**Hand-over after the visit: chain of ball-shaped robot modules**

The customer is a university group studying robots that rearrange themselves. They need ten sets a year for their own experiments, and will assemble and repair them in the lab. A set is a chain robot: five identical, roughly ball-shaped, self-driving modules that climb over one another, plus a docking foot.

What they want to do:
- Let any module drive over the back of the one below, stop there at any heading, lock on, and later drive off onto a table. If it can't lock where it stops, it may shift by up to 5 mm or turn by up to 10 degrees. Locking should take under 30 s, one retry included.
- Form an arch in which four modules carry the fifth (0.6 kg), its centre at least 230 mm to the side of the foot's axis. The arch must stay up with the power off.
- Move round a neighbour at 30 degrees a second or more.
- Run with no cables between modules or to the foot, for at least half an hour of driving per charge. Their chargers serve 7.4 V lithium packs.
- Control by radio. If the link drops, all motion stops within a second.

Limits:
- One module fits in a 160 mm cube.
- The whole set, foot included, weighs no more than 4 kg, so that one person can carry it.
- The foot bolts to their optical breadboard (M6 holes on a 25 mm grid) and stays inside a 150 mm circle.
- Dry indoor laboratory; no washing, little dust.

We are a small-batch robot workshop. Ten sets a year don't justify moulds, and the customer's two technicians have only hand tools and a soldering bench.

**Design reasoning**

**What the arch asks of one joint**

I start with a 120 mm ball, which leaves room in the 160 mm cube for whatever drives it. If docked balls sit 110 mm apart, an arch that meets the brief has its centres about 0, 19, 105, 196 and 279 mm from the foot's axis. Along the direction of lean these offsets add up to 0.58 m. With 650 g a module, to leave something over the 600 g I aim for, the two lowest joints carry 0.58 × 0.65 × 9.81 = 3.7 N m. They must do so without power.

A module that climbs alone round its neighbour's flank asks much less: 0.6 × 9.81 × 0.11 = 0.65 N m. So I have two jobs, a light hold while moving and a strong one while parked, and I give them to two mechanisms.

Hinged modules with docking plates would be strong, but they dock only where the plates are. The brief wants any place and any heading, so the ball itself becomes the docking face.

**Holding on while moving**

Magnets need steel, so the shell is mild steel, 1 mm thick. It closes in below its equator, so it is spun over a split mandrel, then drilled and milled open for the chassis.

Magnetic wheels are the simple choice, but four wheels touch at four points. Two tracks put ten or more magnets down at once. A flexible belt would let the end magnets peel off one by one, so I use rigid links whose hinge pins run in 2 mm grooves. The grooves follow an arc of 58 mm radius about the neighbour's centre, and they carry the magnets' pull into the chassis.

Each link holds a 9 × 7 × 4 mm magnet, tilted 34.5 degrees to face that centre, with a 0.25 mm polyurethane tread. North and south face out by turns, so that the thin shell isn't saturated. I count 13 N a magnet, to be tested: with ten touching, at most 10 × 13 × cos 34.5° = 107 N. I estimate that the module peels off at 1.7 N m fore and aft, which is 2.6 times what a lone climber needs. My rule is that a joint is unlocked only while it carries less than half of that.

Each track has a planetary gearmotor lying across the module inside the track's loop. The driver limits it to 1 A, or 0.72 N m. A 12 to 20 tooth spur stage raises this to about 1.15 N m at a seven-notch sprocket of 11.5 mm pitch radius, a track pull of 100 N. The ratio from sprocket to travel is 58 / 11.5 = 5.0. At 80% efficiency both tracks give 3.2 N m of travel torque continuously and 9.3 at the limit. That is well above the 0.85 N m an unlocked joint may carry; part of it goes into pulling magnets off at the tail, which has to be measured. The motor's 54 rpm becomes 38 degrees a second round the neighbour.

The sprocket has its own 5 mm shaft in two flanged ball bearings, so the track's pull never reaches the gearbox. The drive pin crosses the shaft just outside the outer bearing, where bending is high, so the shaft is quenched and tempered 42CrMo4.

**Locking anywhere on a ball**

Magnets alone would have to be about twice as strong to hold 3.7 N m, and electromagnets need power. A single locking pin would have to find a 6 mm hole among holes about 13 mm apart. I use many claws instead: twelve, in two opposed rows, at 5 mm pitch. A carrier lowers them onto the pierced shell below. As it rises they drag about 10 mm inward, until one of each row hooks under a rim. A row sweeps roughly 30 × 10 mm = 300 mm², and the pattern has one hole per 149 mm², so most seats offer a hole. I expect four in five to lock at once, and the rest after a shift of 3 mm or a turn of 8 degrees.

An M3 lead screw lifts the carrier. At 0.06 N m and 20% efficiency it gives 2π × 0.2 × 0.06 / 0.0005 = 150 N; I use 120 N. The screw locks itself, and so does the worm motor whose ropes lift the claws. Ten disc springs under the thrust bearing keep the joint tight as the nylon creeps.

Seen from the side, the treads touch the ball on a circle of 49.4 mm radius. With one link at the middle, the contact two links ahead lies 49.4 × sin 19.8° = 16.7 mm out. The screw's 120 N and the 25 N weight of four upper modules both press the joint together, so it holds about 1.7 + 145 × 0.0167 = 4.1 N m. Creep may leave 95 N in the springs, and then it is 3.7 N m. An overload lifts the heel slightly and squeezes the discs further, to an estimated 4.4 N m before they are flat.

**Fifty modules a year, built by hand**

Frames, bridges, deck, carrier, side plates, sprockets and links are sintered PA12. It needs no tooling, and it lets a frame carry bearing seats, motor housing, cell tray and pin groove in one piece. The seats of bearings, tail axle and guide rods are reamed. Each track of 26 links is sintered as a closed loop with 0.8 mm sprues that keep the hinges in line for drilling and pinning, then snap. The spur gears are metal, because their teeth see too much stress for nylon. Idlers are turned acetal, and claws are laser-cut spring steel.

Two 800 mAh cells in series give 7.4 V. One board on the deck carries radio, motor bridges and fuses. Its main switch and balance-charge socket face out of the shell's tail opening. Forks on the deck hold the leads of the track and rope motors, and the rope motor's lead has a loop that opens as the carrier goes down. No cable leaves the module.

For assembly, the tracks are pinned and given magnets and treads. Each frame gets its bearings, motor, shaft and cell. The carrier is spun onto the deck's lead screw, and the two bridges slide up with their guide rods. Frames, tracks, gears and side plates go on from the sides. Two screws at the nose then draw the front axle forward to tension the tracks. Deck screws and board follow, and the shell comes last, on twelve flush screws that a neighbour can drive over. Service starts by taking the shell off.

The foot is a 135 mm nylon disc with eight M6 screws on the grid. It carries a pierced steel dome of the shell's radius, so the lowest module holds on with the same magnets and claws.

**Against the brief**

- Module size: met, about 138 mm long, 131 high and 120 wide in a 160 mm cube.
- Set mass: 3.25 kg estimated against 4 kg. Even 700 g modules, which the parts as drawn may reach, would give 3.75 kg. To be weighed.
- Arch reach: met as drawn, about 277 mm with the top module rocked onto its heel to drive off. The new layout has to keep at least 230.
- Four carry one, power off: missed. 4.1 N m against 3.7 is thin, and the lever changes with where the links stand. After creep nothing is left until the discs squeeze further, and 700 g modules would ask 4.0. The third joint is as thin, with 0.51 × 0.65 × 9.81 = 3.3 N m against 3.5 after creep. So that the arch can't come down on a hand, the three lowest modules must lock with their tracks across the lean. They then tip over a track 34 mm out, and even if both hooks catch 12.5 mm toward it, at the end of their rows, the magnets' 3.3 N m and 95 × 0.0215 = 2.0 make about 5.3, without the weight above.
- Any place and heading: missed in part. The shell's back ends 64 degrees from the crown toward the tail, and the tracks must stay on it. On the foot, the lowest module can only turn on the spot. I know no cheap cure, so the group has to say whether that will do.
- Driving off onto a table: not shown. In the model the top module only rocks onto its heel, high above the breadboard. Before release I have to work out a pose of the chain that sets it down on the table, and whether its tracks can pull the last magnets off there.
- Lock within 5 mm or 10 degrees: missed until every seat is shown to lock. A retry should need only 3 mm or 8 degrees. But once one row has hooked, the tracks creep toward that hole until the other row hooks too, 1.5 mm as a rule, and the worst seat would take 6. So the control must end the creep 5 mm from the first stop and try a turn instead. Whether every seat then locks has to be worked out on the hole pattern, and tested.
- Locking time: 14 mm down and back at 3.4 mm/s takes 8 s, so about 20 s with a retry. To be tested under load.
- Speed: 38 degrees a second at the motor's nominal speed, to be tested under load.
- Running time: 0.8 Ah at about 1 A (0.4 A for each track motor, the rest for the board) gives 48 minutes. To be tested.
- Supply and cables: met, 7.4 V and none between modules.
- Radio loss: the windings are shorted after 0.5 s, and the gearboxes' drag has to hold an unlocked joint. To be tested.
- Foot: met, 135 mm in a 150 mm circle, on the M6 grid.
- Environment: suits a dry lab only, as nothing is sealed.
- No moulds, hand tools: met, but each module has 52 link pins and 52 magnets to fit, which is slow work.

The other price is choreography: the arch has to unlock and move its joints in an order that keeps every unlocked one under half its peel load.

The model that follows has neither the crosswise arch, nor the shorter creep, nor a cure for tail and foot. Next:

1. Lay out the arch anew with its three lowest modules crosswise, check that each can turn into place under half its peel load, and load the arch with the power off.
2. Work out the pose that sets a module down on the table, and test whether it can drive off there.
3. Try the shorter creep on all seats.
4. Get the group's answer on tail and foot.

The first two hold up the whole release, the others only shell and dome.

design.py (build123d, millimetres) builds the pieces and their assembly, and ends with product, the parts list, where each made piece names the folder of its shop programs. Its other words: bodies: what moves as one, the first standing still; joins: how the copies of a body hold; joints: a tree, each at 0 in the pose drawn; stops: copies that meet at the end of a range; couples: gears, screws, belts and cables; springs: their two ends; cables: drawn only; order: each copy with the way it comes from, and how far; show: about six seconds of the product at work; stands: false if it is held, hung or bolted down; mounted: what a wall, door or bench holds; part_of: the larger machine; yearly: how many are made in a year; spec: the ratings, loads, sizes and flows of such a product; drives: what moves each axis; tools: tool points with their payload. Part 1 of 2:

FILE: design.py
"""SnailBot: five identical magnetic-track modules, each seated on the pierced shell of the one below, on a docking base."""
import functools
import math

from build123d import *


# A module's frame: origin at the shell's centre, +x to the nose, +z away from the neighbour that it rides on.
# ---- The chain of modules
spacing = 110  # between the centres of two docked shells
base_z = 7  # the breadboard's face; the base's screws reach into it
first_z = 80  # centre of the lowest shell above that face
seats = [(5, 10, 5), (55, 52, -172), (76, 45, -98), (91, 32, 61)]  # each module on the shell below: bearing, lean, heading
heel_pin = -3

# ---- Shell
shell_r = 60
shell_wall = 1
inside_r = shell_r - shell_wall
hole_d = 6
hole_lattice = 300  # sunflower lattice over the whole ball, 13 mm apart
hole_twist = 40  # of the lattice about z
hole_margin = 9  # plain band between the rim and the holes' centres
nose_plain_z = -13  # the nose lobe is plain below this
opening_y, opening_x, opening_z = 44.5, 41.5, -22  # the chassis opening: half width, nose edge, top of the notches
tail_cut_at, tail_cut_lean = (-40, -3), 26  # the slanted cut at the rear
nose_screws = [(18, -21), (18, -27), (12, -27.5)]  # y, z
shell_screw, shell_screw_hole = (1.6, 8, 3), (1.8, 3.1)  # flush, so that a neighbour drives over them: d, length, head; hole, countersink
flank_screw_r, flank_screw_angles = 38, (15, 22, 29)  # from the y axis; from straight down toward the rear
pad_y, pad_radii, pad_half_angle = 44, (32, 38.8), 12

# ---- Track
link_pitch, link_count, link_width = 10, 26, 12
track_y = 35
guide_r = 58  # pin line on the hollow arc, about the neighbour's axis
link_pin_d, link_pin_length = 1.5, 16  # grooved pin ISO 8742; the three ridges on its middle third, 1.63 across, aren't drawn
lug_press_d, lug_hole_d = 1.45, 1.6  # both drilled: the pin's ridges bite into the middle lug, and its plain ends turn in the outer two
hinge_play = (lug_hole_d - link_pin_d) / 2  # the outer lugs' holes lie so far inward, so that the taut track has the sprocket's pitch
knuckle_r, lug_half, hinge_gap, link_gap = 2.5, 3, 0.5, 0.3
link_height, link_top_half = 11.3, 3.8
tooth_root, tooth_tip, tooth_depth, tooth_width = 4, 1, 2, 4  # drive tooth on each link's back; its tip swings 0.7 clear of the notch's lip
sprue_d, sprue_at = 0.8, 1.6  # snap-off ties between the links as sintered
tread = 0.25  # polyurethane rubber on each magnet's face, for grip
magnet_size = (7, 9, 4)  # along the track, across it, thick; north and south face out by turns, so that the thin shell isn't saturated
magnet_lip, magnet_play = 1.2, 0.4  # the magnet lies against the link's outboard wall, and stands free over a low lip inboard
contact_y = 34  # where the treads touch the neighbour
magnet_tilt = math.degrees(math.asin(contact_y / shell_r))
magnet_height = math.sqrt(guide_r**2 - (link_pitch / 2) ** 2) - math.sqrt(shell_r**2 - contact_y**2)
idler_x, idler_z, idler_d, idler_groove = 32, -51, 10.2, (5.8, 4.6)
idler_bore, idler_chamfer = 4, 0.4
idler_pin_r = math.hypot(idler_x, spacing + idler_z) - guide_r
sprocket_at, sprocket_teeth = (-55.5, -19), 7
sprocket_r = link_pitch / 2 / math.sin(math.pi / sprocket_teeth)
take_up = (-0.5, 1.5)  # the nose axle slides so far along x, which takes up 3.6 mm of track
groove_half, rail_angle, groove_mouth = 1, 24, (3, 1.1)  # the pins' guide groove and its flared ends
side_lead, side_lead_length = 0.8, 3  # lead-in of each face that guides the track sideways

# ---- Track drive
frame_y0, frame_y1 = 23, 26.3
gear_module, gear_teeth, pinion_teeth, pinion_shift, backlash = 1.25, 20, 12, 0.2, 0.15
gear_y, gear_width, pinion_width = 44.4, 4, 4.5
gear_hub_d = 19  # the gear's hub is the sprocket's outboard flange, inside the circle of the link pins
pinion_angle = -40
gear_centres = gear_module * (gear_teeth + pinion_teeth) / 2
motor_at = (sprocket_at[0] + gear_centres * math.cos(math.radians(pinion_angle)), sprocket_at[1] + gear_centres * math.sin(math.radians(pinion_angle)))
motor_y, motor_seat_y, motor_housing_r = 42.4, 44.1, 9.4  # gearbox face, and the outside of the wall that it is screwed to
planetary_size, planetary_collar, planetary_holes = (16, 22.5), (7, 1.5), 12.5  # the track motor's gearbox: diameter, length; four M1.6
planetary_shaft_d, planetary_flat, planetary_shaft_length = 4, 1.5, 7  # its standard D shaft
motor_screw = (1.6, 4, 3)  # countersunk: d, length, head
n20_size, n20_can, n20_holes, lift_gearbox = (12, 10), 15, 9, 9  # N20 micro motor and gearbox
n20_shaft_d, n20_flat, n20_shaft_length, n20_collar = 3, 1, 10, (4, 0.7)  # the N20's standard D shaft
encoder_length, track_encoder_length = 6, 4.5
bond, broached = 0.2, 0.04  # play of a sintered and of a broached bore on its D shaft
drive_pin_d, drive_pin_length, drive_pin_y = 2, 12, 30.3  # through the shaft, in a slot of the sprocket
end_float = 0.3  # the hub cap seats on the shaft, so that its screw doesn't squeeze the bearings
shaft_d, shaft_flat, shaft_head, shaft_chamfer = 5, 1.7, (6.8, 1.5), 0.3
shaft_thread = (2, 0.4, 6, 8)  # M2: diameter, pitch, tapped and drilled depth
bearing_size, bearing_flange, bearing_inner_d, bearing_ys = (5, 11, 5), (12.5, 1), 6.9, (4, frame_y1)  # bearing F685
press, running = 0.05, 0.2  # interference and play in reamed nylon
dowel_press = 0.02  # interference in reamed steel
cap_d, cap_t, cap_chamfer = 11, 1.5, 0.4
m2_clear = 2.2

# ---- Chassis
track_y0, track_y1 = track_y - link_width / 2, track_y + link_width / 2
rail_y0, rail_y1 = track_y0 - link_gap, track_y1 + link_gap
gear_hub_length = gear_y - rail_y1
plate_y0, plate_y1 = 43.7, 47
plate_half, plate_top, plate_bottom, plate_arch_r = 37, -46, -65, 53.2
plate_corners = (2, 3.5)  # radii below and above
plate_slot_angles, plate_slot_w = (5, 25), 2.4
plate_window_x, plate_window_r = 27, 62.4
beam_r, beam_half, beam_wall = 62.9, 25.5, 1.6  # the frame's hollow beam through the loop of the track, behind the plate's windows
tie_y, tie_lug = 45.2, (10, 3)  # screw from the beam's lug down into the plate's middle; the lug's width and height
axle_d, nose_axle_d, journal_d, axle_half = 5, 6, 3.9, 44
nose_r, tension_seat, tension_screw_y = 7, 6.6, 25  # the frame's nose, which bears the head of the screw that draws the nose axle forward
peg_at, peg_size = (33, -57.8), (2.5, 2)  # locates the nose bridge in each frame
nose_hole_d = 1.6
bridge_screw_at, bridge_screw_y = (33, -43.5), 24.8
clear_r = shell_r + 0.7  # the chassis keeps this far from the neighbour's centre
deck_z, deck_t, deck_half = 5.5, 4, (30, 22.8)
deck_screws = [(x, y) for x in (-15, 15) for y in (-19.5, 19.5)]
board_z, board_t, board_x, board_half = 15, 1.6, (-44, 37), 22.5
board_screws = [(x, y) for x in (-24, 24) for y in (-19, 19)]
board_window, board_corner, board_hole = (14, 12), 3, 2.4
socket_x, socket_row = 12, 19.2  # middle of a motor socket's row of pins
motor_sockets = [(sx * socket_x, sy * socket_row, 90 - 90 * sx) for sx in (-1, 1) for sy in (1, -1)]  # left track, right track, lift, rope: x, y, turn; pin 1 lies inward
cell_sockets = [(32.5, 7), (32.5, -7)]  # plus lies toward +y in both
ph_socket, ph_pitch, ph_mated, ph_offset = (13.9, 4.5, 6), 2, 8, 0.55  # JST PH, six ways; its body stands off the row of pins
xt_socket, xt_pitch, xt_mated, xt_hole = (10.2, 5.2, 8), 5, 14, 1.8  # XT30
xh_socket, xh_pitch, xh_pins = (9.9, 7, 6.1), 2.5, 9.2  # JST XH, three ways, side entry, as on a 2S balance lead; its pins lie so far behind the mouth
switch_size, switch_knob, switch_pitch, switch_lugs = (8.6, 4.4, 4.7), (2, 4), 2, (8.2, 1.5)  # right-angle slide switch
port_y, switch_inset = 16, 2.6  # switch and charge socket hang under the board's rear edge, in the shell's opening
motor_lead_d, cell_lead_d = 1.8, 1.4
track_clip, rope_clip = (-29, 24.7), (41, -16)  # forks on the deck that hold the motors' leads
cell_size, cell_at, cell_tilt = (42, 30, 7), (9.5, -0.5), -22  # 703040 pouch cell with its protection board
cell_pocket, cell_wall, cell_rim, cell_guard = (44, 31), 1.5, 3, 8.5  # the rim rises to a guard on the side of the track

# ---- Gripper
stroke = 14
pivot_x, pivot_z, pivot_d, pivot_length = 4.5, -31, 3, 40
claw_pitch, claws_a_bank, claw_t = 5, 6, 1.5
claw_ys = [(k - (claws_a_bank - 1) / 2) * claw_pitch for k in range(claws_a_bank)]
claw_open, claw_swing = -6, 55  # the arm's slope when open, and its swing down from there
hook_r, hook_w, hook_angle, hook_point = 21, 2.3, 16, 0.6
claw_hub_r, claw_arm_w, claw_bore = 3, 3.6, 3.1
claw_eye_r, claw_spring_r, claw_hole_d = 9, 4.5, 1.2
spring_wire, spring_coil_r, spring_length, spring_leg_x = 0.35, 1.9, 1.6, 3.5
spring_turns, spring_bend_r = 3, 0.5
rib_t, rib_r, rib_gap = 1.6, 4, 0.15
spine_z, spine_half, shelf_t = (-27.5, -20.5), (pivot_x + rib_r, pivot_length / 2), 3
rod_at, rod_d, rod_z, rod_length = (24, -19), 3, -54, 60
rod_socket_z = rod_z + rod_length + 0.4
guide_z, guide_d = (-33, -6), 7
worm_box, worm_holes = (19, 10, 12), 6  # N20 worm gearmotor with a through shaft
drum_at = (13.5, spine_z[1] + worm_box[2] / 2)
drum_core_d, drum_flange_d, drum_y, drum_length = 8, 10.6, 5.3, 13
rope_d, rope_ys = 0.5, [6.8 + 2 * k for k in range(claws_a_bank)]  # the channels of one drum: front and rear claws by turns
fairlead_x, fairlead_ys, fairlead_d = -13, (5, 9.5, 14.5), 2
lead_d, lead_pitch, lead_length = 3, 0.5, 55
nut_size, nut_z = (5.5, 2.4), -26.2  # ISO 4032 M3
thrust_size, thrust_ring_t = (3, 8, 3.5), 1.2  # thrust ball bearing F3-8M
disc_size, disc_count, disc_stack = (4.2, 8, 0.3), 10, 5.4  # disc springs DIN 2093 B8 in series: 5.5 free, 3.6 at 120 N, 3 flat
lift_face_z, lift_float, lift_pocket_z = 9.3, 2.6, 12.5  # the motor rides on its own screw, and sinks with it as the disc springs give
thrust_z, keel_z, keel_half_x = 2, -6, 6.5

# ---- Base
base_r, base_t, base_counterbore = 67.5, 7, 4
base_bore_r, base_pocket = 26, (34, 45, 4, 56)  # room for the claws; four pockets underneath: radii, depth, angle
base_holes = [(sx * a, sy * b) for a, b in ((25, 50), (50, 25)) for sx in (-1, 1) for sy in (-1, 1)]  # M6 breadboard, 25 mm grid
base_notch_r, base_notch_w = 51, (27, 35)
dome_z, dome_wall, dome_rim_z = first_z - spacing, 1.5, 7  # the dome that the lowest module's magnets hold to
dome_rim = math.degrees(math.asin((dome_rim_z - dome_z) / (shell_r - dome_wall)))
dome_screw_angle, dome_screw_hole = 32, (2.2, 4.6)
dome_hole_angle, dome_hole_count = 21, 14  # one ring of holes for the claws

LOW = (Align.CENTER, Align.CENTER, Align.MIN)
HIGH = (Align.CENTER, Align.CENTER, Align.MAX)
DOWN = Rot(180, 0, 0)


def polar(r, angle, centre=(0, 0)):
    return (centre[0] + r * math.cos(math.radians(angle)), centre[1] + r * math.sin(math.radians(angle)))


def side(y):
    """The side view as a sketch plane (x, z) at y."""
    return Plane.XZ.offset(-y)


def on_y(at, y, way=1, turn=0):
    """A place in the side view at y, with its z axis along way * y and its x axis turned from +x toward +z."""
    c, s = polar(1, turn)
    return Location(Plane((at[0], y, at[1]), x_dir=(c, 0, s), z_dir=(0, way, 0)))


def radial(point, r, centre=(0, 0, 0)):
    """A place on a ball of radius r toward the point, with its z axis outward."""
    way = Vector(point).normalized()
    return Location(Plane(Vector(centre) + way * r, z_dir=way))


OUT = (0, 1, 0)
neighbour = (0, -spacing)
idlers = [(idler_x, idler_z), (-idler_x, idler_z)]
arc_angle = math.degrees(math.atan2(idler_x, spacing + idler_z))


def tangent(a, ra, b, rb):
    """Direction of the outward normal of the chain's straight run from wheel a to wheel b."""
    return math.degrees(math.atan2(b[1] - a[1], b[0] - a[0]) - math.acos((ra - rb) / math.dist(a, b))) % 360


return_normal = tangent(idlers[0], idler_pin_r, sprocket_at, sprocket_r)
slope_normal = tangent(sprocket_at, sprocket_r, idlers[1], idler_pin_r)


def pin_line(t):
    """The pins' path, t from 0 to 7: hollow arc, nose idler, return run, sprocket, rear slope, rear idler, hollow arc."""
    run = lambda a, b: lambda f: (a[0] + f * (b[0] - a[0]), a[1] + f * (b[1] - a[1]))
    arc = lambda centre, r, a, b: lambda f: polar(r, a + f * (b - a), centre)
    legs = [arc(neighbour, guide_r, 90, 90 - arc_angle),
            arc(idlers[0], idler_pin_r, -90 - arc_angle, return_normal),
            run(polar(idler_pin_r, return_normal, idlers[0]), polar(sprocket_r, return_normal, sprocket_at)),
            arc(sprocket_at, sprocket_r, return_normal, slope_normal),
            run(polar(sprocket_r, slope_normal, sprocket_at), polar(idler_pin_r, slope_normal, idlers[1])),
            arc(idlers[1], idler_pin_r, slope_normal, 270 + arc_angle),
            arc(neighbour, guide_r, 90 + arc_angle, 90)]
    k = min(max(int(t), 0), 6)
    return legs[k](t - k)


def walk(t, way, count):
    """Pins one pitch apart along the path."""
    found = []
    for _ in range(count):
        last = pin_line(t)
        for step in (0.05, 0.005, 5e-4, 5e-5, 5e-6):
            while math.dist(last, pin_line(t + way * step)) < link_pitch:
                t += way * step
        found.append(pin_line(t))
    return found


def chain_pins(rear=5):
    """All pins in order. The slack lies in one slight kink on the rear slope."""
    ahead, behind = [pin_line(0), *walk(0, 1, link_count - rear - 2)], walk(7, -1, rear)[::-1]
    a, b = ahead[-1], behind[0]
    way = math.degrees(math.atan2(b[1] - a[1], b[0] - a[0]) + math.acos(math.dist(a, b) / 2 / link_pitch))
    return [*ahead, polar(link_pitch, way, a), *behind]


pins = chain_pins()
seated_pin = min(pins, key=lambda p: math.dist(p, polar(sprocket_r, 140, sprocket_at)))
sprocket_turn = math.degrees(math.atan2(seated_pin[1] - sprocket_at[1], seated_pin[0] - sprocket_at[0]))
pinion_turn = pinion_angle + 180 + 180 / pinion_teeth - (sprocket_turn - pinion_angle) * gear_teeth / pinion_teeth
nose_screw_points = [(math.sqrt(shell_r**2 - y * y - z * z), s * y, z) for s in (1, -1) for y, z in nose_screws]
flank_screw_points = [(x, s * math.sqrt(shell_r**2 - flank_screw_r**2), z) for s in (1, -1) for x, z in (polar(flank_screw_r, -90 - a) for a in flank_screw_angles)]
left_flank_points = flank_screw_points[:len(flank_screw_angles)]
pad_angle = -90 - sum(flank_screw_angles) / len(flank_screw_angles)
tail_normal = polar(1, 180 + tail_cut_lean)
tail_distance = tail_cut_at[0] * tail_normal[0] + tail_cut_at[1] * tail_normal[1]


def grip_holes():
    """Centres of the shell's holes: a sunflower lattice from the crown down, less the plain bands."""
    points = [(0, 0, shell_r)]
    band = lambda distance: shell_r * math.sin(math.asin(distance / shell_r) + hole_margin / shell_r)
    for k in range(1, hole_lattice):
        z = shell_r * (1 - 2 * (k + 2.5) / (hole_lattice + 4))
        x, y = polar(math.sqrt(max(shell_r**2 - z * z, 0)), hole_twist + k * 180 * (3 - math.sqrt(5)))
        on_flank = abs(y) > band(opening_y)
        on_back = z > nose_plain_z and x * tail_normal[0] + z * tail_normal[1] < tail_distance - hole_margin
        if (on_flank or on_back) and all(math.dist((x, y, z), p) > hole_d + 1 for p in flank_screw_points):
            points.append((x, y, z))
    return points


def make_shell():
    with BuildPart() as shell:
        Sphere(shell_r, rotation=(0, 0, 180))
        Sphere(inside_r, rotation=(0, 0, 180), mode=Mode.SUBTRACT)
        with BuildSketch(Plane.XZ):
            with Locations((opening_x, opening_z)):
                Rectangle(2 * shell_r, shell_r, align=Align.MAX)
            with Locations(Pos(tail_cut_at) * Rot(Z=tail_cut_lean)):
                Rectangle(shell_r, 3 * shell_r, align=(Align.MAX, Align.CENTER))
        extrude(amount=opening_y, both=True, mode=Mode.SUBTRACT)
        with Locations(*[radial(p, inside_r) for p in grip_holes()]):
            Cylinder(hole_d / 2, 4 * shell_wall, mode=Mode.SUBTRACT)
        with Locations(*[radial(p, shell_r) for p in nose_screw_points + flank_screw_points]):
            CounterSinkHole(shell_screw_hole[0] / 2, shell_screw_hole[1] / 2, 2 * shell_wall, 90)
    return shell.part


def make_shell_pad():
    """Fills the wedge between a side lobe and the frame's ear, so that the flank screws bear on solid. Its middle lies along +x."""
    with BuildPart() as pad:
        with BuildSketch(side(pad_y)):
            inner, outer = pad_radii
            with BuildLine():
                CenterArc((0, 0), outer, -pad_half_angle, 2 * pad_half_angle)
                Polyline(polar(outer, pad_half_angle), polar(inner, pad_half_angle), polar(inner, -pad_half_angle), polar(outer, -pad_half_angle))
            make_face()
        extrude(amount=8, dir=OUT)
        Sphere(inside_r, rotation=(0, 0, 180), mode=Mode.INTERSECT)
        with Locations(*[Rot(0, pad_angle, 0) * radial(p, inside_r) for p in left_flank_points]):
            Cylinder(shell_screw_hole[0] / 2, 16, mode=Mode.SUBTRACT)
    return pad.part


def magnet_seat():
    """The middle of a magnet's outer face, under its tread, in its link."""
    return Pos(0, contact_y - track_y, magnet_height) * Rot(magnet_tilt, 0, 0) * Pos(0, 0, -tread)


def track_link():
    """Pins at x = +-pitch / 2, the tread toward +z, the high running edge at +y."""
    half, wide = link_pitch / 2, link_width / 2
    with BuildPart() as link:
        with BuildSketch(Plane.XZ):
            SlotCenterToCenter(link_pitch, 2 * knuckle_r)
            Polygon((-half + 0.2, 0), (half - 0.2, 0), (link_top_half, link_height), (-link_top_half, link_height), align=None)
        extrude(amount=wide, both=True)
        for end, y0, y1 in ((1, -lug_half - hinge_gap, lug_half + hinge_gap), (-1, lug_half, wide), (-1, -wide, -lug_half)):
            with BuildSketch(side(y0)):  # room for the next link's lug, up to the bend round the idler
                with Locations((end * half, 0)):
                    SlotCenterPoint(polar(half, -90 + 25 * end), (0, 0), 2 * (knuckle_r + hinge_gap))
            extrude(amount=y1 - y0, dir=OUT, mode=Mode.SUBTRACT)
        with BuildSketch(Plane.XZ):
            with Locations((0, -knuckle_r)):
                Polygon((-tooth_root / 2, 0), (-tooth_tip / 2, -tooth_depth), (tooth_tip / 2, -tooth_depth), (tooth_root / 2, 0), (0, knuckle_r), align=None)
        extrude(amount=tooth_width / 2, both=True)
        chamfer(link.edges().group_by(Axis.Z)[0].filter_by(Axis.X), side_lead)  # so the tooth finds the idlers' grooves and the sprocket's notches
        with Locations(magnet_seat()):  # only the tread stands over the link
            _, across, thick = magnet_size
            Box(2 * link_pitch, 3 * link_width, link_pitch, align=LOW, mode=Mode.SUBTRACT)
            for width, floor in ((across + magnet_play, -thick), (2 * link_width, magnet_lip - thick)):  # the seat is open at both ends
                with Locations((0, across / 2, floor)):
                    Box(2 * link_pitch, width, link_pitch, align=(Align.CENTER, Align.MAX, Align.MIN), mode=Mode.SUBTRACT)
        with Locations(on_y((half, 0), -wide)):  # beside the lip the inboard knuckle stays whole
            Cylinder(knuckle_r, wide - lug_half - hinge_gap, align=LOW)
        for x, d in ((half - hinge_play, lug_hole_d), (-half, lug_press_d)):
            with Locations(on_y((x, 0), 0)):
                Cylinder(d / 2, link_width, mode=Mode.SUBTRACT)
    return link.part


def link_places(s):
    return [Location(Plane(((a[0] + b[0]) / 2, s * track_y, (a[1] + b[1]) / 2), x_dir=(s * (a[0] - b[0]), 0, s * (a[1] - b[1])), z_dir=(b[1] - a[1], 0, a[0] - b[0])))
            for a, b in zip(pins, pins[1:] + pins[:1])]


def track(s):
    """A closed chain of rigid links, sintered in one go. A hair of a sprue at each hinge keeps them in line for pinning, and snaps at the first bend."""
    link = track_link()
    with BuildPart() as chain:
        with Locations(*link_places(s)):
            add(link)
        with Locations(*[place * on_y((-link_pitch / 2, -sprue_at), lug_half + hinge_gap / 2) for place in link_places(s)]):
            Cylinder(sprue_d / 2, 2 * hinge_gap)
    return chain.part


def make_left_track():
    return track(1)


def make_right_track():
    return track(-1)


def make_magnet():
    with BuildPart() as magnet:
        Box(*magnet_size, align=HIGH)
    return magnet.part


def make_tread():
    with BuildPart() as skin:
        Box(*magnet_size[:2], tread, align=LOW)
    return skin.part


def d_section(d, flat):
    """A round with one flat on +x."""
    with BuildSketch(mode=Mode.PRIVATE) as section:
        Circle(d / 2)
        with Locations((flat + d / 2, 0)):
            Rectangle(d, d, mode=Mode.SUBTRACT)
    return section.sketch


def lead_in(place, d, edge=0.3):
    """Chamfers the mouth of a bore that runs along the place's z axis, in the piece that is being built."""
    add(place * Solid.make_cone(d / 2 + edge, d / 2 - 0.7, edge + 0.7), mode=Mode.SUBTRACT)


def d_bore(d, flat, z0, z1):
    """Cuts a bore with a flat and a lead-in at z0 in the piece that is being built."""
    extrude(Plane.XY.offset(z0) * d_section(d, flat), amount=z1 - z0, mode=Mode.SUBTRACT)
    lead_in(Pos(0, 0, z0), d)


def gear_section(teeth, shift):
    """Involute spur teeth, 20 degrees, the first on +x."""
    pressure, pitch_r = math.radians(20), gear_module * teeth / 2
    base, root, tip = pitch_r * math.cos(pressure), pitch_r - (1.25 - shift) * gear_module, pitch_r + (1 + shift) * gear_module
    involute = lambda a: math.tan(a) - a
    thick = gear_module * (math.pi / 2 + 2 * shift * math.tan(pressure)) - backlash
    half = lambda r: math.degrees(thick / 2 / pitch_r + involute(pressure) - involute(math.acos(min(base / r, 1))))
    radii = [base + (tip - base) * f for f in (0, 0.15, 0.4, 0.7, 1)]
    with BuildSketch(mode=Mode.PRIVATE) as section:
        with BuildLine():
            for k in range(teeth):
                middle = 360 * k / teeth
                for way in (-1, 1):
                    Line(polar(root, middle + way * half(base)), polar(base, middle + way * half(base)))
                    Spline(*[polar(r, middle + way * half(r)) for r in radii])
                CenterArc((0, 0), tip, middle - half(tip), 2 * half(tip))
                CenterArc((0, 0), root, middle + half(base), 360 / teeth - 2 * half(base))
        make_face()
    return section.sketch


def make_drive_gear():
    teeth = gear_section(gear_teeth, -pinion_shift)
    with BuildPart() as gear:
        extrude(teeth, amount=gear_width)
        Cylinder(gear_hub_d / 2, gear_hub_length, align=HIGH)
        chamfer(gear.edges().sort_by(Axis.Z)[0], side_lead)
        d_bore(shaft_d + broached, shaft_flat + broached / 2, -gear_hub_length, gear_width)
    return gear.part


def make_pinion():
    teeth = gear_section(pinion_teeth, pinion_shift)
    with BuildPart() as pinion:
        extrude(teeth, amount=pinion_width)
        d_bore(planetary_shaft_d + broached, planetary_flat + broached / 2, 0, pinion_width)
    return pinion.part


def make_sprocket():
    """A drum with one flat and one notch for each link. z = 0 bears on the outer bearing's inner ring; the slot at that end slides over the drive pin."""
    flat, length = link_pitch / 2 / math.tan(math.pi / sprocket_teeth) - knuckle_r - 0.05, rail_y1 - frame_y1
    with BuildPart() as sprocket:
        with BuildSketch(Plane.XY.offset(track_y0 - frame_y1)):
            RegularPolygon(flat, sprocket_teeth, major_radius=False)
        extrude(amount=link_width)
        with BuildSketch(Plane.XY.offset(track_y - tooth_width / 2 - 2 * link_gap - frame_y1)):
            with PolarLocations(flat, sprocket_teeth, 180 / sprocket_teeth):
                mouth, floor, depth = tooth_root / 2 + 0.35, tooth_tip / 2 + 0.15, tooth_depth + 0.2
                Polygon((0, -mouth), (1, -mouth), (1, mouth), (0, mouth), (-depth, floor), (-depth, -floor), align=None)
        extrude(amount=link_width, mode=Mode.SUBTRACT)
        Cylinder(bearing_inner_d / 2 + 0.2, length, align=LOW)
        with Locations((0, 0, 1)):
            Cylinder(5, length - 1, align=LOW)
        Cylinder((shaft_d + press) / 2, length, align=LOW, mode=Mode.SUBTRACT)
        lead_in(Location(), shaft_d + press, 0.2)
        Box(drive_pin_length + 0.6, drive_pin_d + bond, drive_pin_y + (drive_pin_d + bond) / 2 - frame_y1, align=LOW, mode=Mode.SUBTRACT)
    return sprocket.part


cap_y = gear_y + gear_width + end_float
shaft_length = cap_y - bearing_ys[0]
shaft_flat_from = rail_y1 - 2 * end_float - bearing_ys[0]
shaft_pin_z = drive_pin_y - bearing_ys[0]


def make_sprocket_shaft():
    """z = 0 is the underside of the head."""
    with BuildPart() as shaft:
        Cylinder(shaft_head[0] / 2, shaft_head[1], align=HIGH)
        Cylinder(shaft_d / 2, shaft_length, align=LOW)
        chamfer(shaft.edges().sort_by(Axis.Z)[-1], shaft_chamfer)
        with Locations((shaft_flat + shaft_d / 2, 0, shaft_flat_from)):
            Box(shaft_d, shaft_d, shaft_length, align=LOW, mode=Mode.SUBTRACT)
        with Locations((0, 0, shaft_pin_z)):
            Cylinder((drive_pin_d - dowel_press) / 2, 2 * shaft_d, rotation=(0, 90, 0), mode=Mode.SUBTRACT)
        with Locations((0, 0, shaft_length)):
            d, pitch, tapped_depth, drilled_depth = shaft_thread
            Cylinder(d / 2, tapped_depth, align=HIGH, mode=Mode.SUBTRACT)
            Cylinder((d - pitch) / 2, drilled_depth, align=HIGH, mode=Mode.SUBTRACT)
    return shaft.part


def make_hub_cap():
    with BuildPart() as cap:
        Cylinder(cap_d / 2, cap_t, align=LOW)
        chamfer(cap.edges().sort_by(Axis.Z)[-1], cap_chamfer)
        Hole(m2_clear / 2)
    return cap.part


def make_idler():
    with BuildPart() as idler:
        Cylinder(idler_d / 2, link_width, align=LOW)
        chamfer(idler.edges().filter_by(GeomType.CIRCLE), idler_chamfer)
        with Locations((0, 0, link_width / 2)):  # groove for the links' teeth
            Cylinder(idler_d / 2, idler_groove[1], mode=Mode.SUBTRACT)
            Cylinder(idler_groove[0] / 2, idler_groove[1])
        Hole(idler_bore / 2)
    return idler.part


def idler_axle(body_d, shoulder, cross_holes=()):
    """Each end carries an idler and a side plate."""
    d, pitch, tapped_depth, drilled_depth = shaft_thread
    with BuildPart() as axle:
        Cylinder(journal_d / 2, 2 * axle_half)
        chamfer(axle.edges().filter_by(GeomType.CIRCLE), shaft_chamfer)
        Cylinder(body_d / 2, 2 * shoulder)
        with Locations(Pos(0, 0, axle_half), DOWN * Pos(0, 0, axle_half)):
            Cylinder(d / 2, tapped_depth, align=HIGH, mode=Mode.SUBTRACT)
            Cylinder((d - pitch) / 2, drilled_depth, align=HIGH, mode=Mode.SUBTRACT)
        for z in cross_holes:
            with Locations((0, 0, z)):
                Cylinder(d / 2, 2 * body_d, rotation=(0, 90, 0), mode=Mode.SUBTRACT)
    return axle.part


def make_axle():
    """At the tail; its shoulders lie between the frames."""
    return idler_axle(axle_d, frame_y0)


def make_nose_axle():
    """It slides in slots of both frames. A screw in each cross hole tensions that track, and the side plates' screws lock it."""
    return idler_axle(nose_axle_d, rail_y0, (tension_screw_y, -tension_screw_y))


def take_up_slot(d, s=1):
    """The room that a round of diameter d sweeps as it slides with the nose axle, in the side view; s = -1 mirrors it to the tail."""
    with BuildSketch(mode=Mode.PRIVATE) as slot:
        with Locations((s * (idler_x + sum(take_up) / 2), idler_z)):
            SlotCenterToCenter(take_up[1] - take_up[0], d)
    return slot.sketch


def groove_rail(back, face):
    """One wall of the pins' groove in the side view, between two radii about the neighbour's axis, flared at both ends."""
    flare_angle, flare = groove_mouth
    with BuildSketch(mode=Mode.PRIVATE) as rail:
        with BuildLine():
            for r, half in ((back, rail_angle), (face, rail_angle - flare_angle)):
                CenterArc(neighbour, r, 90 - half, 2 * half)
            for s in (1, -1):
                end = 90 + s * rail_angle
                Polyline(polar(back, end, neighbour), polar(face + math.copysign(flare, back - face), end, neighbour), polar(face, end - s * flare_angle, neighbour))
        make_face()
    return rail.sketch


rail_ends = [(polar(guide_r, 90 - s * rail_angle, neighbour), 90 - s * (90 + rail_angle)) for s in (1, -1)]
plate_ends = [((s * plate_half, plate_bottom + 5), 90 - s * 90) for s in (1, -1)]


def side_lead_ins(ends, y, way):
    """Ramps the ends of a face at y that looks along way * y, in the piece that is being built. An end is a place in the side view and the way out."""
    with BuildSketch(Plane.XZ, mode=Mode.PRIVATE) as wedge:
        Polygon((-side_lead_length, 0), (side_lead_length, -2 * side_lead), (side_lead_length, 0), align=None)
    for at, turn in ends:
        extrude(on_y(at, y, way, turn) * wedge.sketch, amount=5.5, both=True, mode=Mode.SUBTRACT)


def make_side_plate():
    """One piece for both sides, so both ends are slotted, under the screws' heads."""
    with BuildPart() as plate:
        with BuildSketch(side(plate_y0)) as outline:
            Polygon((-plate_half, plate_bottom), (plate_half, plate_bottom), (plate_half - 0.5, plate_top), (-plate_half + 0.5, plate_top), align=None)
            with Locations(neighbour):
                Circle(plate_arch_r, mode=Mode.SUBTRACT)
            for level, r in zip((0, -1), plate_corners):
                fillet(outline.vertices().group_by(Axis.Y)[level], r)
        extrude(amount=plate_y1 - plate_y0, dir=OUT)
        for back, face in ((plate_arch_r, guide_r - groove_half), (plate_window_r - 0.2, guide_r + groove_half)):  # the pins' groove
            extrude(side(rail_y1) * groove_rail(back, face), amount=plate_y0 - rail_y1, dir=OUT)
        side_lead_ins(rail_ends, rail_y1, -1)
        side_lead_ins(plate_ends, plate_y0, -1)  # for the pins' ends, as they come round the idlers
        for s in (1, -1):
            extrude(side(rail_y1) * take_up_slot(journal_d + 2.6, s), amount=plate_y0 - rail_y1, dir=OUT)
            for d, y in ((journal_d + bond, axle_half), (m2_clear, plate_y1)):
                extrude(side(rail_y1) * take_up_slot(d, s), amount=y - rail_y1, dir=OUT, mode=Mode.SUBTRACT)
        with Locations((0, rail_y1, plate_top)):  # boss for the tie screw
            Box(tie_lug[0] - 2, plate_y0 - rail_y1, 3, align=(Align.CENTER, Align.MIN, Align.MAX))
        with Locations((0, tie_y, plate_top + tie_lug[1])):
            Cylinder(0.6, shell_screw[1] + 1, align=HIGH, mode=Mode.SUBTRACT)
        with BuildSketch(side(plate_y0)):
            with Locations((0, plate_top - 1.8)):
                Rectangle(2 * plate_window_x, 10, align=(Align.CENTER, Align.MAX))
            with Locations(neighbour):
                Circle(plate_window_r, mode=Mode.SUBTRACT)
            first, last = plate_slot_angles
            for start in (90 + first, 90 - last):
                SlotArc(Edge.make_circle(guide_r, Plane((*neighbour, 0)), start, start + last - first), plate_slot_w)
        extrude(amount=plate_y1 - plate_y0, dir=OUT, mode=Mode.SUBTRACT)
    return plate.part


motor_turn = pinion_angle + 90  # the can's long side lies across the line of centres
planetary_screws = [polar(planetary_holes / 2, angle) for angle in (45, 135, 225, 315)]
motor_screws = [polar(planetary_holes / 2, motor_turn + angle, motor_at) for angle in (45, 135, 225, 315)]
bridge_screws = [(s * bridge_screw_at[0], bridge_screw_at[1]) for s in (1, -1)]
tie_at = (0, tie_y, plate_top + tie_lug[1])


def under_run(s, depth):
    """A point s along the return run from the sprocket, and depth under the rail that the links' backs slide on."""
    return polar(sprocket_r - knuckle_r - 0.4 - depth, return_normal, polar(s, return_normal - 90, sprocket_at))


def beam_section(inset):
    """The beam's outline in the side view, clear of the links' teeth above and below."""
    top, end = tooth_depth + 0.4 + inset, beam_half - inset
    with BuildSketch(mode=Mode.PRIVATE) as section:
        Polygon(under_run(20, top), (-beam_half - 10, plate_bottom), (beam_half + 10, plate_bottom), under_run(100, top), align=None)
        Rectangle(2 * end, 2 * spacing, mode=Mode.INTERSECT)
        with Locations(neighbour):
            Circle(beam_r + inset, mode=Mode.SUBTRACT)
    return section.sketch


@functools.cache
def make_left_frame():
    """Carries one track, its drive and one cell, but for its black outboard faces."""
    cell_place, cell_rim_size = Pos(cell_at) * Rot(Z=cell_tilt), [v + 2 * cell_wall for v in cell_pocket]
    with BuildPart() as frame:
        with BuildSketch(side(frame_y0)):
            for at, r in ((sprocket_at, 8), (idlers[0], nose_r), (idlers[1], 6), (peg_at, peg_size[0] / 2 + 1.5)):
                with Locations(at):
                    Circle(r)
            Polygon(polar(8, 70, sprocket_at), polar(8, 220, sprocket_at), polar(6, 220, idlers[1]), (-27, -62), (27, -62), polar(6, 10, idlers[0]), (33, -36), (22, deck_z), (-20, deck_z), (-26, -16), align=None)
            with Locations(cell_place):
                RectangleRounded(*cell_rim_size, 2)
            with Locations((0, -9)):
                RectangleRounded(20, 34, 5, mode=Mode.SUBTRACT)
            with Locations(neighbour):
                Circle(plate_arch_r + 1.5, mode=Mode.SUBTRACT)
        extrude(amount=frame_y1 - frame_y0, dir=OUT)
        for radii in ((plate_arch_r + 1.5, guide_r - groove_half), (beam_r + 0.5, guide_r + groove_half)):
            extrude(side(frame_y1) * groove_rail(*radii), amount=rail_y0 - frame_y1, dir=OUT)
        side_lead_ins(rail_ends, rail_y0, 1)
        with Locations(on_y(sprocket_at, frame_y0, 1, pinion_angle)):  # this web carries the tooth force from the bearings to the motor
            Box(gear_centres, 16, 3, align=(Align.MIN, Align.CENTER, Align.MAX))
        with BuildSketch(side(frame_y1)):  # rim round the cell, open at its leads
            with Locations(cell_place):
                RectangleRounded(*cell_rim_size, 2)
                Rectangle(*cell_pocket, mode=Mode.SUBTRACT)
                Rectangle(cell_pocket[0], cell_pocket[1] - 6, align=(Align.MIN, Align.CENTER), mode=Mode.SUBTRACT)
        extrude(amount=cell_rim, dir=OUT)
        with BuildSketch(side(frame_y1)):  # guard between the cell and the return run
            with Locations(cell_place):
                RectangleRounded(*cell_rim_size, 2)
                Rectangle(*cell_pocket, mode=Mode.SUBTRACT)
            with Locations(cell_place * Pos(0, 3)):
                Rectangle(2 * cell_pocket[0], cell_pocket[1], mode=Mode.SUBTRACT)
        extrude(amount=cell_guard, dir=OUT)
        with BuildSketch(side(frame_y1)):  # slide rail under the return run, inboard of the links' teeth
            Polygon(under_run(14, 1), under_run(19, 0), under_run(80, 0), under_run(84, 1), under_run(84, 3), under_run(14, 3), align=None)
        extrude(amount=track_y - tooth_width / 2 - link_gap - frame_y1, dir=OUT)
        with Locations(on_y(motor_at, frame_y1)):  # the motor's housing
            Cylinder(motor_housing_r, motor_seat_y - frame_y1, align=LOW)
        extrude(side(frame_y1) * beam_section(0), amount=plate_y0 - frame_y1, dir=OUT)  # it ties the side plate's middle to the frame and the shell
        with BuildSketch(side(frame_y0)):
            add(beam_section(beam_wall))
            Rectangle(3, 2 * spacing, mode=Mode.SUBTRACT)
        extrude(amount=plate_y0 - beam_wall - frame_y0, dir=OUT, mode=Mode.SUBTRACT)
        with Locations((0, rail_y1 - link_gap, plate_top)):
            Box(tie_lug[0] - 1, plate_y1 - rail_y1, 3, align=(Align.CENTER, Align.MIN, Align.MAX), mode=Mode.SUBTRACT)
        with Locations((0, plate_y1 + 0.5, plate_top)):
            Box(tie_lug[0], 8, tie_lug[1], align=(Align.CENTER, Align.MAX, Align.MIN))
        with Locations(tie_at):
            CounterSinkHole(shell_screw_hole[0] / 2, shell_screw_hole[1] / 2, tie_lug[1], 90)
        with BuildSketch(side(pad_y)):  # ear for the flank screws
            Polygon(under_run(37, tooth_depth + 1), under_run(56, tooth_depth + 1), polar(pad_radii[1], pad_angle + pad_half_angle), polar(pad_radii[1], pad_angle - pad_half_angle), align=None)
        extrude(amount=-6, dir=OUT)
        with Locations(on_y(idlers[0], rail_y0 - side_lead)):  # the nose's boss stands beside the links
            Cylinder(nose_r, rail_y0 - side_lead - frame_y1, align=HIGH)
            Cone(nose_r, nose_r - side_lead, side_lead, align=LOW)
        with Locations(on_y(idlers[1], frame_y1)):
            Cylinder(4, rail_y0 - frame_y1, align=LOW)
        with Locations(on_y(sprocket_at, bearing_ys[0])):
            Cylinder(8, frame_y0 - bearing_ys[0], align=LOW)
            Cylinder((bearing_size[1] - press) / 2, frame_y1 - bearing_ys[0], align=LOW, mode=Mode.SUBTRACT)
        for y, way in zip(bearing_ys, (1, -1)):
            with Locations(on_y(sprocket_at, y, way)):
                Cylinder(bearing_flange[0] / 2 + 0.25, bearing_flange[1], align=LOW, mode=Mode.SUBTRACT)
            lead_in(on_y(sprocket_at, y + way * bearing_flange[1], way), bearing_size[1] - press)
        with Locations(on_y(motor_at, motor_y, -1)):
            Cylinder(planetary_size[0] / 2 + 0.15, motor_y, align=LOW, mode=Mode.SUBTRACT)
            Cylinder(planetary_collar[0] / 2 + 0.1, 10, mode=Mode.SUBTRACT)
        with Locations(*[on_y(at, motor_seat_y) for at in motor_screws]):
            CounterSinkHole(shell_screw_hole[0] / 2, shell_screw_hole[1] / 2, 3, 90)
        with Locations(on_y(idlers[1], frame_y0)):
            Cylinder(idler_bore / 2, rail_y0 - frame_y0, align=LOW, mode=Mode.SUBTRACT)
        lead_in(on_y(idlers[1], frame_y0), idler_bore, 0.2)
        extrude(side(frame_y0) * take_up_slot(nose_axle_d + bond), amount=rail_y0 - frame_y0, dir=OUT, mode=Mode.SUBTRACT)
        with Locations(Pos(idler_x, tension_screw_y, idler_z) * Rot(Y=90)):
            Cylinder(m2_clear / 2, nose_r, align=LOW, mode=Mode.SUBTRACT)
            with Locations((0, 0, tension_seat)):
                Box(nose_r, 2 * nose_r, nose_r, align=LOW, mode=Mode.SUBTRACT)
        with Locations(on_y(peg_at, frame_y0)):
            Cylinder((peg_size[0] + bond) / 2, peg_size[1] + 0.3, align=LOW, mode=Mode.SUBTRACT)
        with Locations(*[on_y(at, rail_y0) for at in bridge_screws]):
            CounterBoreHole(1.2, 2.3, rail_y0 - bridge_screw_y, rail_y0 - frame_y0)
        with Locations(*[(x, y + 0.25, deck_z) for x, y in deck_screws if y > 0]):  # ledges for the deck
            Box(6.5, 6.5, 8, align=HIGH)
        with Locations(*[(x, y, deck_z) for x, y in deck_screws if y > 0]):
            Cylinder(0.85, 8, align=HIGH, mode=Mode.SUBTRACT)
        with Locations(*[radial(p, shell_r) for p in left_flank_points]):
            Cylinder(0.6, shell_screw[1] + 1, align=HIGH, mode=Mode.SUBTRACT)
        with Locations((0, 0, -spacing)):
            Sphere(clear_r, rotation=(0, 0, -90), mode=Mode.SUBTRACT)
    return frame.part


def make_right_frame():
    left = make_left_frame()
    with BuildPart() as frame:
        mirror(left, Plane.XZ)
    return frame.part


def bridge(keel, nose):
    """The cross member round an idler axle, with the foot of a guide rod."""
    with BuildPart() as member:
        if nose:  # two horns rise inside the nose lobe and take its six screws
            with BuildSketch(side(8.5)):
                Polygon((33, -42), (39, -42), (40, -36), (58, -31), (58, -17), (47, -16), (33, -33), align=None)
            extrude(amount=13, dir=OUT)
            mirror(about=Plane.XZ)
            Sphere(inside_r, rotation=(0, 0, 180), mode=Mode.INTERSECT)
            with Locations(*[radial(p, shell_r) for p in nose_screw_points]):
                Cylinder(0.6, shell_screw[1] + 1, align=HIGH, mode=Mode.SUBTRACT)
        with BuildSketch(Plane.XZ) as section:
            Polygon((28.5, -40), *keel, (40.5, -50), (37, -40), align=None)
            fillet(section.vertices().group_by(Axis.X)[-1], 3)
        extrude(amount=frame_y0, both=True)
        with Locations((rod_at[0] + 1, rod_at[1], guide_z[0] - stroke)):
            Box(guide_d + 2, guide_d + 1, 9, align=HIGH)
            if nose:  # the foot reaches under the axle's channel
                Box(2 * guide_d, guide_d + 1, 11, align=HIGH)
        with Locations((0, 0, -spacing)):
            Sphere(clear_r, rotation=(0, 0, 180), mode=Mode.SUBTRACT)
        with Locations((*rod_at, guide_z[0] - stroke)):
            Cylinder((rod_d - press) / 2, guide_z[0] - stroke - rod_z, align=HIGH, mode=Mode.SUBTRACT)
        lead_in(Pos(*rod_at, guide_z[0] - stroke) * DOWN, rod_d)
        if nose:
            extrude(side(0) * take_up_slot(nose_axle_d + bond), amount=frame_y0, both=True, mode=Mode.SUBTRACT)
            with Locations((idler_x, rod_at[1] + (guide_d + 1) / 2, idler_z)):  # beside the foot the channel is open to the rear
                Box(2 * guide_d, 2 * frame_y0, nose_axle_d + bond, align=(Align.MAX, Align.MIN, Align.CENTER), mode=Mode.SUBTRACT)
            with Locations(Pos(idler_x, 0, idler_z) * Rot(Y=90)):
                Cylinder(nose_hole_d / 2, 2 * nose_r, align=LOW, mode=Mode.SUBTRACT)
            with Locations(*[on_y(peg_at, s * frame_y0, s) for s in (1, -1)]):
                Cone(peg_size[0] / 2, peg_size[0] / 2 - 0.2, peg_size[1], align=LOW)
        else:
            with Locations(on_y(idlers[0], 0)):
                Cylinder((axle_d + bond) / 2, 2 * frame_y0, mode=Mode.SUBTRACT)
        with Locations(*[on_y(bridge_screw_at, s * frame_y0, s) for s in (1, -1)]):
            Cylinder(0.85, 9, align=HIGH, mode=Mode.SUBTRACT)
    return member.part


def make_nose_bridge():
    return bridge([(28.5, -56), (37, -65), (40.5, -60)], nose=True)


def make_tail_bridge():
    return bridge([(28.5, -54.5), (40.5, -54.5)], nose=False)  # it clears the shell as the module rocks on its heel


rods = [rod_at, (-rod_at[0], -rod_at[1])]


def make_deck():
    """The lead screw hangs from its keel on the thrust bearing and the disc springs; the pocket only keeps the lift motor from turning."""
    top = deck_z + deck_t
    with BuildPart() as deck:
        with BuildSketch(Plane.XY.offset(deck_z)):
            RectangleRounded(2 * deck_half[0], 2 * deck_half[1], 3)
            with Locations((-19, 0), (19, 0)):
                RectangleRounded(12, 22, 3, mode=Mode.SUBTRACT)
            for (x, y), reach in ((track_clip, 8), ((track_clip[0], -track_clip[1]), 8), (rope_clip, 16)):
                with Locations(Pos(x, y) * Rot(Z=0 if x > 0 else 180)):
                    with Locations((3 - reach / 2, 0)):
                        RectangleRounded(reach, motor_lead_d + 3.4, 1)
                    with Locations((1.5, 0)):
                        SlotOverall(8, motor_lead_d + 0.3, mode=Mode.SUBTRACT)
        extrude(amount=deck_t)
        with BuildSketch(Plane.YZ):
            Polygon((-8, keel_z), (8, keel_z), (deck_half[1], deck_z), (-deck_half[1], deck_z), align=None)
        extrude(amount=keel_half_x, both=True)
        with Locations(*[(x, y, top) for x, y in board_screws]):
            Cylinder(2.75, board_z - top, align=LOW)
        for x, y in rods:  # blind bosses: they shut the rods in, and stop the carrier
            with Locations((x, y, guide_z[1])):
                Cylinder(guide_d / 2, deck_z - guide_z[1], align=LOW)
                Cylinder((rod_d + press) / 2, rod_socket_z - guide_z[1], align=LOW, mode=Mode.SUBTRACT)
            lead_in(Pos(x, y, guide_z[1]), rod_d, 0.5)
        with Locations(*[(x, y, deck_z) for x, y in board_screws]):
            Cylinder(0.85, board_z - deck_z, align=LOW, mode=Mode.SUBTRACT)
        with Locations(*[(x, y, top) for x, y in deck_screws]):
            Hole(1.2, deck_t)
        with Locations((0, 0, top)):
            Box(n20_size[0] + 3.5, n20_size[1] + 3.5, lift_pocket_z - top, align=LOW)
        with Locations((0, 0, lift_face_z - lift_float)):
            Box(n20_size[0] + 0.5, n20_size[1] + 0.5, lift_pocket_z, align=LOW, mode=Mode.SUBTRACT)
        with Locations((0, 0, top)):  # the thrust bearing's lower ring lies loose on the disc springs, and its balls centre it
            CounterBoreHole(lead_d / 2 + 0.25, thrust_size[1] / 2 + 0.25, top - thrust_z + disc_stack)
    return deck.part


def make_board():
    with BuildPart() as board:
        with BuildSketch():
            with Locations((sum(board_x) / 2, 0)):
                RectangleRounded(board_x[1] - board_x[0], 2 * board_half, board_corner)
            RectangleRounded(*board_window, 1, mode=Mode.SUBTRACT)
            with Locations(*board_screws):
                Circle(board_hole / 2, mode=Mode.SUBTRACT)
            for spots, pitch, d in ((cell_sockets, xt_pitch, xt_hole), ([(board_x[0] + switch_inset, port_y)], *switch_lugs)):
                with Locations(*spots), GridLocations(0, pitch, 1, 2):
                    Circle(d / 2, mode=Mode.SUBTRACT)
        extrude(amount=board_t)
    return board.part


pivot = (pivot_x, pivot_z)
claw_faces = [y - claw_t / 2 - rib_gap for y in claw_ys]
rib_spans = [(-spine_half[1], claw_faces[0]), *[(y - rib_t, y) for y in claw_faces[1:]], (claw_faces[-1] + claw_pitch - rib_t, spine_half[1])]


def make_carrier():
    bottom, top = spine_z
    with BuildPart() as carrier:
        for y0, y1 in rib_spans:  # one bank's comb and one guide, then the others half a turn round
            with BuildSketch(side(y0)):
                with Locations(pivot):
                    Circle(rib_r)
                    Rectangle(2 * rib_r, bottom - pivot_z, align=(Align.CENTER, Align.MIN))
            extrude(amount=y1 - y0, dir=OUT)
        with Locations(on_y(pivot, 0)):
            Cylinder((pivot_d - press) / 2, pivot_length, mode=Mode.SUBTRACT)
        for _, y1 in rib_spans:
            lead_in(on_y(pivot, y1, -1), pivot_d - press)
        with BuildSketch(Plane.XY.offset(bottom)):
            Rectangle(spine_half[0], 2 * spine_half[1], align=(Align.MIN, Align.CENTER))
            with Locations((0, rod_at[1])):
                Rectangle(rod_at[0], guide_d - 0.4, align=(Align.MIN, Align.CENTER))
        extrude(amount=top - bottom)
        with Locations((*rod_at, guide_z[0])):
            Cylinder(guide_d / 2, guide_z[1] - guide_z[0], align=LOW)
        with Locations((*rod_at, guide_z[1])):
            Hole((rod_d + running) / 2)
        lead_in(Pos(*rod_at, guide_z[0]), rod_d, 0.5)
        add(carrier.part.rotate(Axis.Z, 180))
        with BuildSketch(Plane.XY.offset(top)):  # shelves for the rope motor and for the rear ropes' fairleads
            Rectangle(drum_at[0] + worm_holes, worm_box[1] - 2, align=(Align.MIN, Align.CENTER))
            Rectangle(3 - fairlead_x, 2 * fairlead_ys[-1] + 6, align=(Align.MAX, Align.CENTER))
        extrude(amount=-shelf_t)
        with Locations(*[(fairlead_x, s * y, top) for s in (1, -1) for y in fairlead_ys]):
            CounterSinkHole(fairlead_d / 2, fairlead_d / 2 + 0.6, shelf_t, 90)
        with Locations(*[(drum_at[0] + s * worm_holes / 2, 0, top) for s in (1, -1)]):
            Hole(0.9, shelf_t)
        with BuildSketch(Plane.XY.offset(nut_z - 0.2)):  # the lead nut slides in from the rear, and lifts the carrier by the slot's roof
            RegularPolygon((nut_size[0] + bond) / 2, 6, major_radius=False)
            Rectangle(spine_half[0], nut_size[0] + bond, align=(Align.MAX, Align.CENTER))
        extrude(amount=nut_size[1] + 0.2, mode=Mode.SUBTRACT)
        with Locations((0, 0, top)):
            Hole(lead_d / 2 + 0.3)
    return carrier.part

def make_claw():
    """The arm lies along +x. The hook is concentric with the pivot, so a pull on it can't lift it out of its hole."""
    outer, half = hook_r + hook_w, claw_arm_w / 2
    on_arc = lambda r, y: (math.sqrt(r * r - y * y), y)
    with BuildPart() as claw:
        with BuildSketch() as outline:
            with BuildLine():
                throat, elbow, point, barb = on_arc(hook_r, -half), on_arc(outer, half), polar(hook_r, -hook_angle), polar(outer, -hook_angle / 2)
                Polyline(throat, (0, -half), (0, half), elbow)
                RadiusArc(elbow, barb, outer)
                Polyline(barb, polar(hook_r + hook_point, -hook_angle), point)
                RadiusArc(throat, point, hook_r)
            make_face()
            Circle(claw_hub_r)
            for corner, r in ((elbow, 1.5), (throat, 0.5)):
                fillet(outline.vertices().sort_by_distance((*corner, 0))[0], r)
            Circle(claw_bore / 2, mode=Mode.SUBTRACT)
            with Locations((claw_eye_r, 0), (claw_spring_r, 0)):
                Circle(claw_hole_d / 2, mode=Mode.SUBTRACT)
        extrude(amount=claw_t)
    return claw.part


def leg_root(tip, way):
    """Where a straight leg to the tip leaves the coil."""
    return polar(spring_coil_r, math.degrees(math.atan2(tip[1], tip[0]) + way * math.acos(spring_coil_r / math.hypot(*tip))))


spring_rest = (spring_leg_x, spine_z[0] - pivot_z - spring_wire / 2)
spring_eye = polar((claw_hole_d - spring_wire) / 2, claw_open - 90, polar(claw_spring_r, claw_open))
spring_hook = 1.5


def make_claw_spring():
    """Torsion spring round z. One leg lies under the carrier's spine, the other hooks into the claw at +z."""
    r, far = spring_wire / 2, spring_length - spring_wire / 2
    with BuildPart() as spring:
        Cylinder(spring_coil_r + r, spring_length, align=LOW)
        Cylinder(spring_coil_r - r, spring_length, align=LOW, mode=Mode.SUBTRACT)
        with BuildLine(mode=Mode.PRIVATE) as straight:
            Line((*leg_root(spring_rest, 1), r), (*spring_rest, r))
        with BuildLine(mode=Mode.PRIVATE) as hooked:
            FilletPolyline((*leg_root(spring_eye, -1), far), (*spring_eye, far), (*spring_eye, far + spring_hook), radius=spring_bend_r)
        for leg in (straight.wire(), hooked.wire()):
            with BuildSketch(Plane(leg @ 0, z_dir=leg % 0)):
                Circle(r * 0.99)
            sweep(path=leg)
    return spring.part


def make_rope_drum():
    """One channel for each of six ropes."""
    with BuildPart() as drum:
        Cylinder(drum_flange_d / 2, drum_length, align=LOW)
        chamfer(drum.edges().filter_by(GeomType.CIRCLE), 0.3)
        with Locations(*[(0, 0, y - drum_y) for y in rope_ys]):
            Cylinder(drum_flange_d / 2, 1.1, mode=Mode.SUBTRACT)
            Cylinder(drum_core_d / 2, 1.1)
        with Locations(*[Pos(-3, 0, y - drum_y) * Rot(90, 0, 0) for y in rope_ys]):  # each rope is knotted through a cross hole
            Cylinder(0.5, drum_flange_d, mode=Mode.SUBTRACT)
        d_bore(n20_shaft_d + bond, n20_flat + bond / 2, 0, drum_length)
    return drum.part


dome_hole_points = [(*polar(math.sin(math.radians(dome_hole_angle)), 360 * (k + 0.25) / dome_hole_count), math.cos(math.radians(dome_hole_angle))) for k in range(dome_hole_count)]
dome_screw_points = [(*polar(math.sin(math.radians(dome_screw_angle)), a), math.cos(math.radians(dome_screw_angle))) for a in (45, 135, 225, 315)]


def make_base():
    with BuildPart() as base:
        with BuildSketch() as plan:
            Circle(base_r)
            with PolarLocations(base_notch_r, 4):
                depth = base_r - base_notch_r
                Polygon((0, -base_notch_w[0] / 2), (depth, -base_notch_w[1] / 2), (depth, base_notch_w[1] / 2), (0, base_notch_w[0] / 2), align=None, mode=Mode.SUBTRACT)
            fillet(plan.vertices(), 4)
        extrude(amount=base_t)
        fillet(base.edges().group_by(Axis.Z)[-1], 1.5)
        seat_r = shell_r - dome_wall
        with BuildSketch(Plane.XZ):  # seat of the dome
            with Locations((0, dome_z)):
                Circle(seat_r)
            with Locations((base_bore_r, base_t)):
                Rectangle(shell_r, shell_r, align=(Align.MIN, Align.MIN), mode=Mode.INTERSECT)
        revolve(axis=Axis.Z)
        Cylinder(base_bore_r, base_t, align=LOW, mode=Mode.SUBTRACT)
        inner, outer, depth, angle = base_pocket
        with BuildSketch():
            with PolarLocations(0, 4):
                SlotArc(Edge.make_circle((inner + outer) / 2, Plane.XY, -angle / 2, angle / 2), outer - inner)
        extrude(amount=depth, mode=Mode.SUBTRACT)
        with Locations(*[(x, y, base_t) for x, y in base_holes]):
            CounterBoreHole(3.3, 5.6, base_counterbore)
        with Locations(*[radial(p, seat_r, (0, 0, dome_z)) for p in dome_screw_points]):
            Cylinder(1.5, 4, align=HIGH, mode=Mode.SUBTRACT)
            Cylinder(1.15, 6, align=HIGH, mode=Mode.SUBTRACT)
    return base.part


def make_dome():
    """Origin at the ball's centre."""
    with BuildPart() as dome:
        with BuildSketch(Plane.XZ):
            Circle(shell_r)
            Circle(shell_r - dome_wall, mode=Mode.SUBTRACT)
            Polygon((0, 0), polar(2 * shell_r, dome_rim), (0, 2 * shell_r), align=None, mode=Mode.INTERSECT)
        revolve(axis=Axis.Z)
        with Locations(*[radial(p, shell_r) for p in [(0, 0, 1), *dome_hole_points]]):
            Hole(hole_d / 2, 2 * dome_wall)
        with Locations(*[radial(p, shell_r) for p in dome_screw_points]):
            CounterSinkHole(dome_screw_hole[0] / 2, dome_screw_hole[1] / 2, 2 * dome_wall, 90)
    return dome.part


# ---- Bought parts
def make_screw(d, length, head_d, head_h, kind="socket"):
    """Socket, button, pan or countersunk; the origin lies under the head (countersunk: on top)."""
    with BuildPart() as screw:
        Cylinder(d / 2, length, align=HIGH)
        if kind == "countersunk":
            Cone(d / 2, head_d / 2, head_h, align=HIGH)
        else:
            Cylinder(head_d / 2, head_h, align=LOW)
            fillet(screw.edges().sort_by(Axis.Z)[-1], head_h * {"socket": 0.1, "pan": 0.5, "button": 0.8}[kind])
        with BuildSketch(Plane.XY.offset(0 if kind == "countersunk" else head_h)):
            if kind == "pan":
                Rectangle(d * 1.1, d / 4)
                Rectangle(d / 4, d * 1.1)
            else:
                RegularPolygon(d * 0.36, 6, major_radius=False)
        extrude(amount=-0.55 * head_h, mode=Mode.SUBTRACT)
    return screw.part


def make_dowel(d, length):
    with BuildPart() as dowel:
        Cylinder(d / 2, length, align=LOW)
        chamfer(dowel.edges().filter_by(GeomType.CIRCLE), d / 10)
    return dowel.part


def make_ring(bore, outside, length, align=LOW):
    with BuildPart() as ring:
        Cylinder(outside / 2, length, align=align)
        Hole(bore / 2)
    return ring.part


def make_bearing_outer_ring():
    """The flange lies at z = 0."""
    with BuildPart() as ring:
        Cylinder(bearing_size[1] / 2, bearing_size[2], align=LOW)
        Cylinder(bearing_flange[0] / 2, bearing_flange[1], align=LOW)
        Hole(bearing_inner_d / 2 + 0.05)
    return ring.part


def make_nut():
    with BuildPart() as nut:
        with BuildSketch():
            RegularPolygon(nut_size[0] / 2, 6, major_radius=False)
            Circle(lead_d / 2, mode=Mode.SUBTRACT)
        extrude(amount=nut_size[1])
    return nut.part


def make_disc_springs():
    (bore, outside, t), rise = disc_size, disc_stack / disc_count
    with BuildPart() as stack:
        with BuildSketch(Plane.XZ):
            with Locations((bore / 2, 0)):
                Rectangle((outside - bore) / 2, disc_stack, align=Align.MIN)
            for k in range(disc_count + 1):
                mouth, rim = (outside / 2, bore / 2 + 0.2) if k % 2 else (bore / 2, outside / 2 - 0.2)
                Polygon((rim, k * rise), (mouth, k * rise - rise + t), (mouth, k * rise + rise - t), align=None, mode=Mode.SUBTRACT)
        revolve(axis=Axis.Z)
    return stack.part


def motor_can(encoder=encoder_length):
    """The flat-sided can with the encoder's board, disc and socket behind it, from z = 0 down."""
    with BuildPart(mode=Mode.PRIVATE) as can:
        with BuildSketch():
            Circle(n20_size[0] / 2)
            Rectangle(*n20_size, mode=Mode.INTERSECT)
        extrude(amount=-n20_can)
        with Locations((0, 0, -n20_can)):
            Box(*n20_size, 1.5, align=HIGH)
            Cylinder(3.5, encoder - 1, align=HIGH)
            with Locations((n20_size[0] / 2 - 1.2, 0, 0)):
                Box(2.4, 8, encoder, align=HIGH)
    return can.part


def make_track_motor():
    """The case of a planetary gearmotor with encoder: face at z = 0."""
    can, (d, length) = motor_can(track_encoder_length), planetary_size
    with BuildPart() as motor:
        Cylinder(d / 2, length, align=HIGH)
        Cylinder(planetary_collar[0] / 2, planetary_collar[1], align=LOW)
        with Locations((0, 0, -length)):
            add(can)
        with Locations((0, 0, -4)):
            Cylinder(planetary_shaft_d / 2 + 0.02, 6, align=LOW, mode=Mode.SUBTRACT)
        with Locations(*planetary_screws):
            Cylinder(0.8, 3.5, align=HIGH, mode=Mode.SUBTRACT)
    return motor.part


def make_gearmotor(gearbox):
    """The case of an N20 with encoder: face at z = 0, two M1.6 holes."""
    can = motor_can()
    with BuildPart() as motor:
        Box(*n20_size, gearbox, align=HIGH)
        Cylinder(n20_collar[0] / 2, n20_collar[1], align=LOW)
        with Locations((0, 0, -gearbox)):
            add(can)
        with Locations((0, 0, -4)):
            Cylinder(n20_shaft_d / 2 + 0.02, 6, align=LOW, mode=Mode.SUBTRACT)
        with GridLocations(n20_holes, 0, 2, 1):
            Cylinder(0.8, 3, align=HIGH, mode=Mode.SUBTRACT)
    return motor.part


def make_motor_shaft(d, length, flat=None):
    with BuildPart() as shaft:
        with Locations((0, 0, -4)):
            Cylinder(d / 2, length + 4, align=LOW)
        if flat:
            with Locations((flat + 1, 0, 1.7)):
                Box(2, d, length, align=LOW, mode=Mode.SUBTRACT)
    return shaft.part


def make_worm_motor():
    """Origin on the output shaft, which lies along y; the can points to +x."""
    can = motor_can()
    with BuildPart() as motor:
        Box(*worm_box)
        with Locations(Pos(worm_box[0] / 2, 0, 0) * Rot(0, -90, 0)):
            add(can)
        Cylinder(n20_shaft_d / 2 + 0.02, worm_box[1], rotation=(90, 0, 0), mode=Mode.SUBTRACT)
        with Locations(*[(s * worm_holes / 2, 0, -worm_box[2] / 2) for s in (1, -1)]):
            Cylinder(0.8, 3, align=LOW, mode=Mode.SUBTRACT)
    return motor.part


def make_worm_shaft():
    with BuildPart() as shaft:
        Cylinder(n20_shaft_d / 2, worm_box[1] + 2 * n20_shaft_length)
        with Locations(*[(n20_flat + 1, 0, s * (worm_box[1] + n20_shaft_length) / 2) for s in (1, -1)]):
            Box(2, 4, n20_shaft_length, mode=Mode.SUBTRACT)
    return shaft.part


def make_cell():
    with BuildPart() as cell:
        Box(*cell_size, align=LOW)
        fillet(cell.edges().filter_by(Axis.X), 2)
    return cell.part
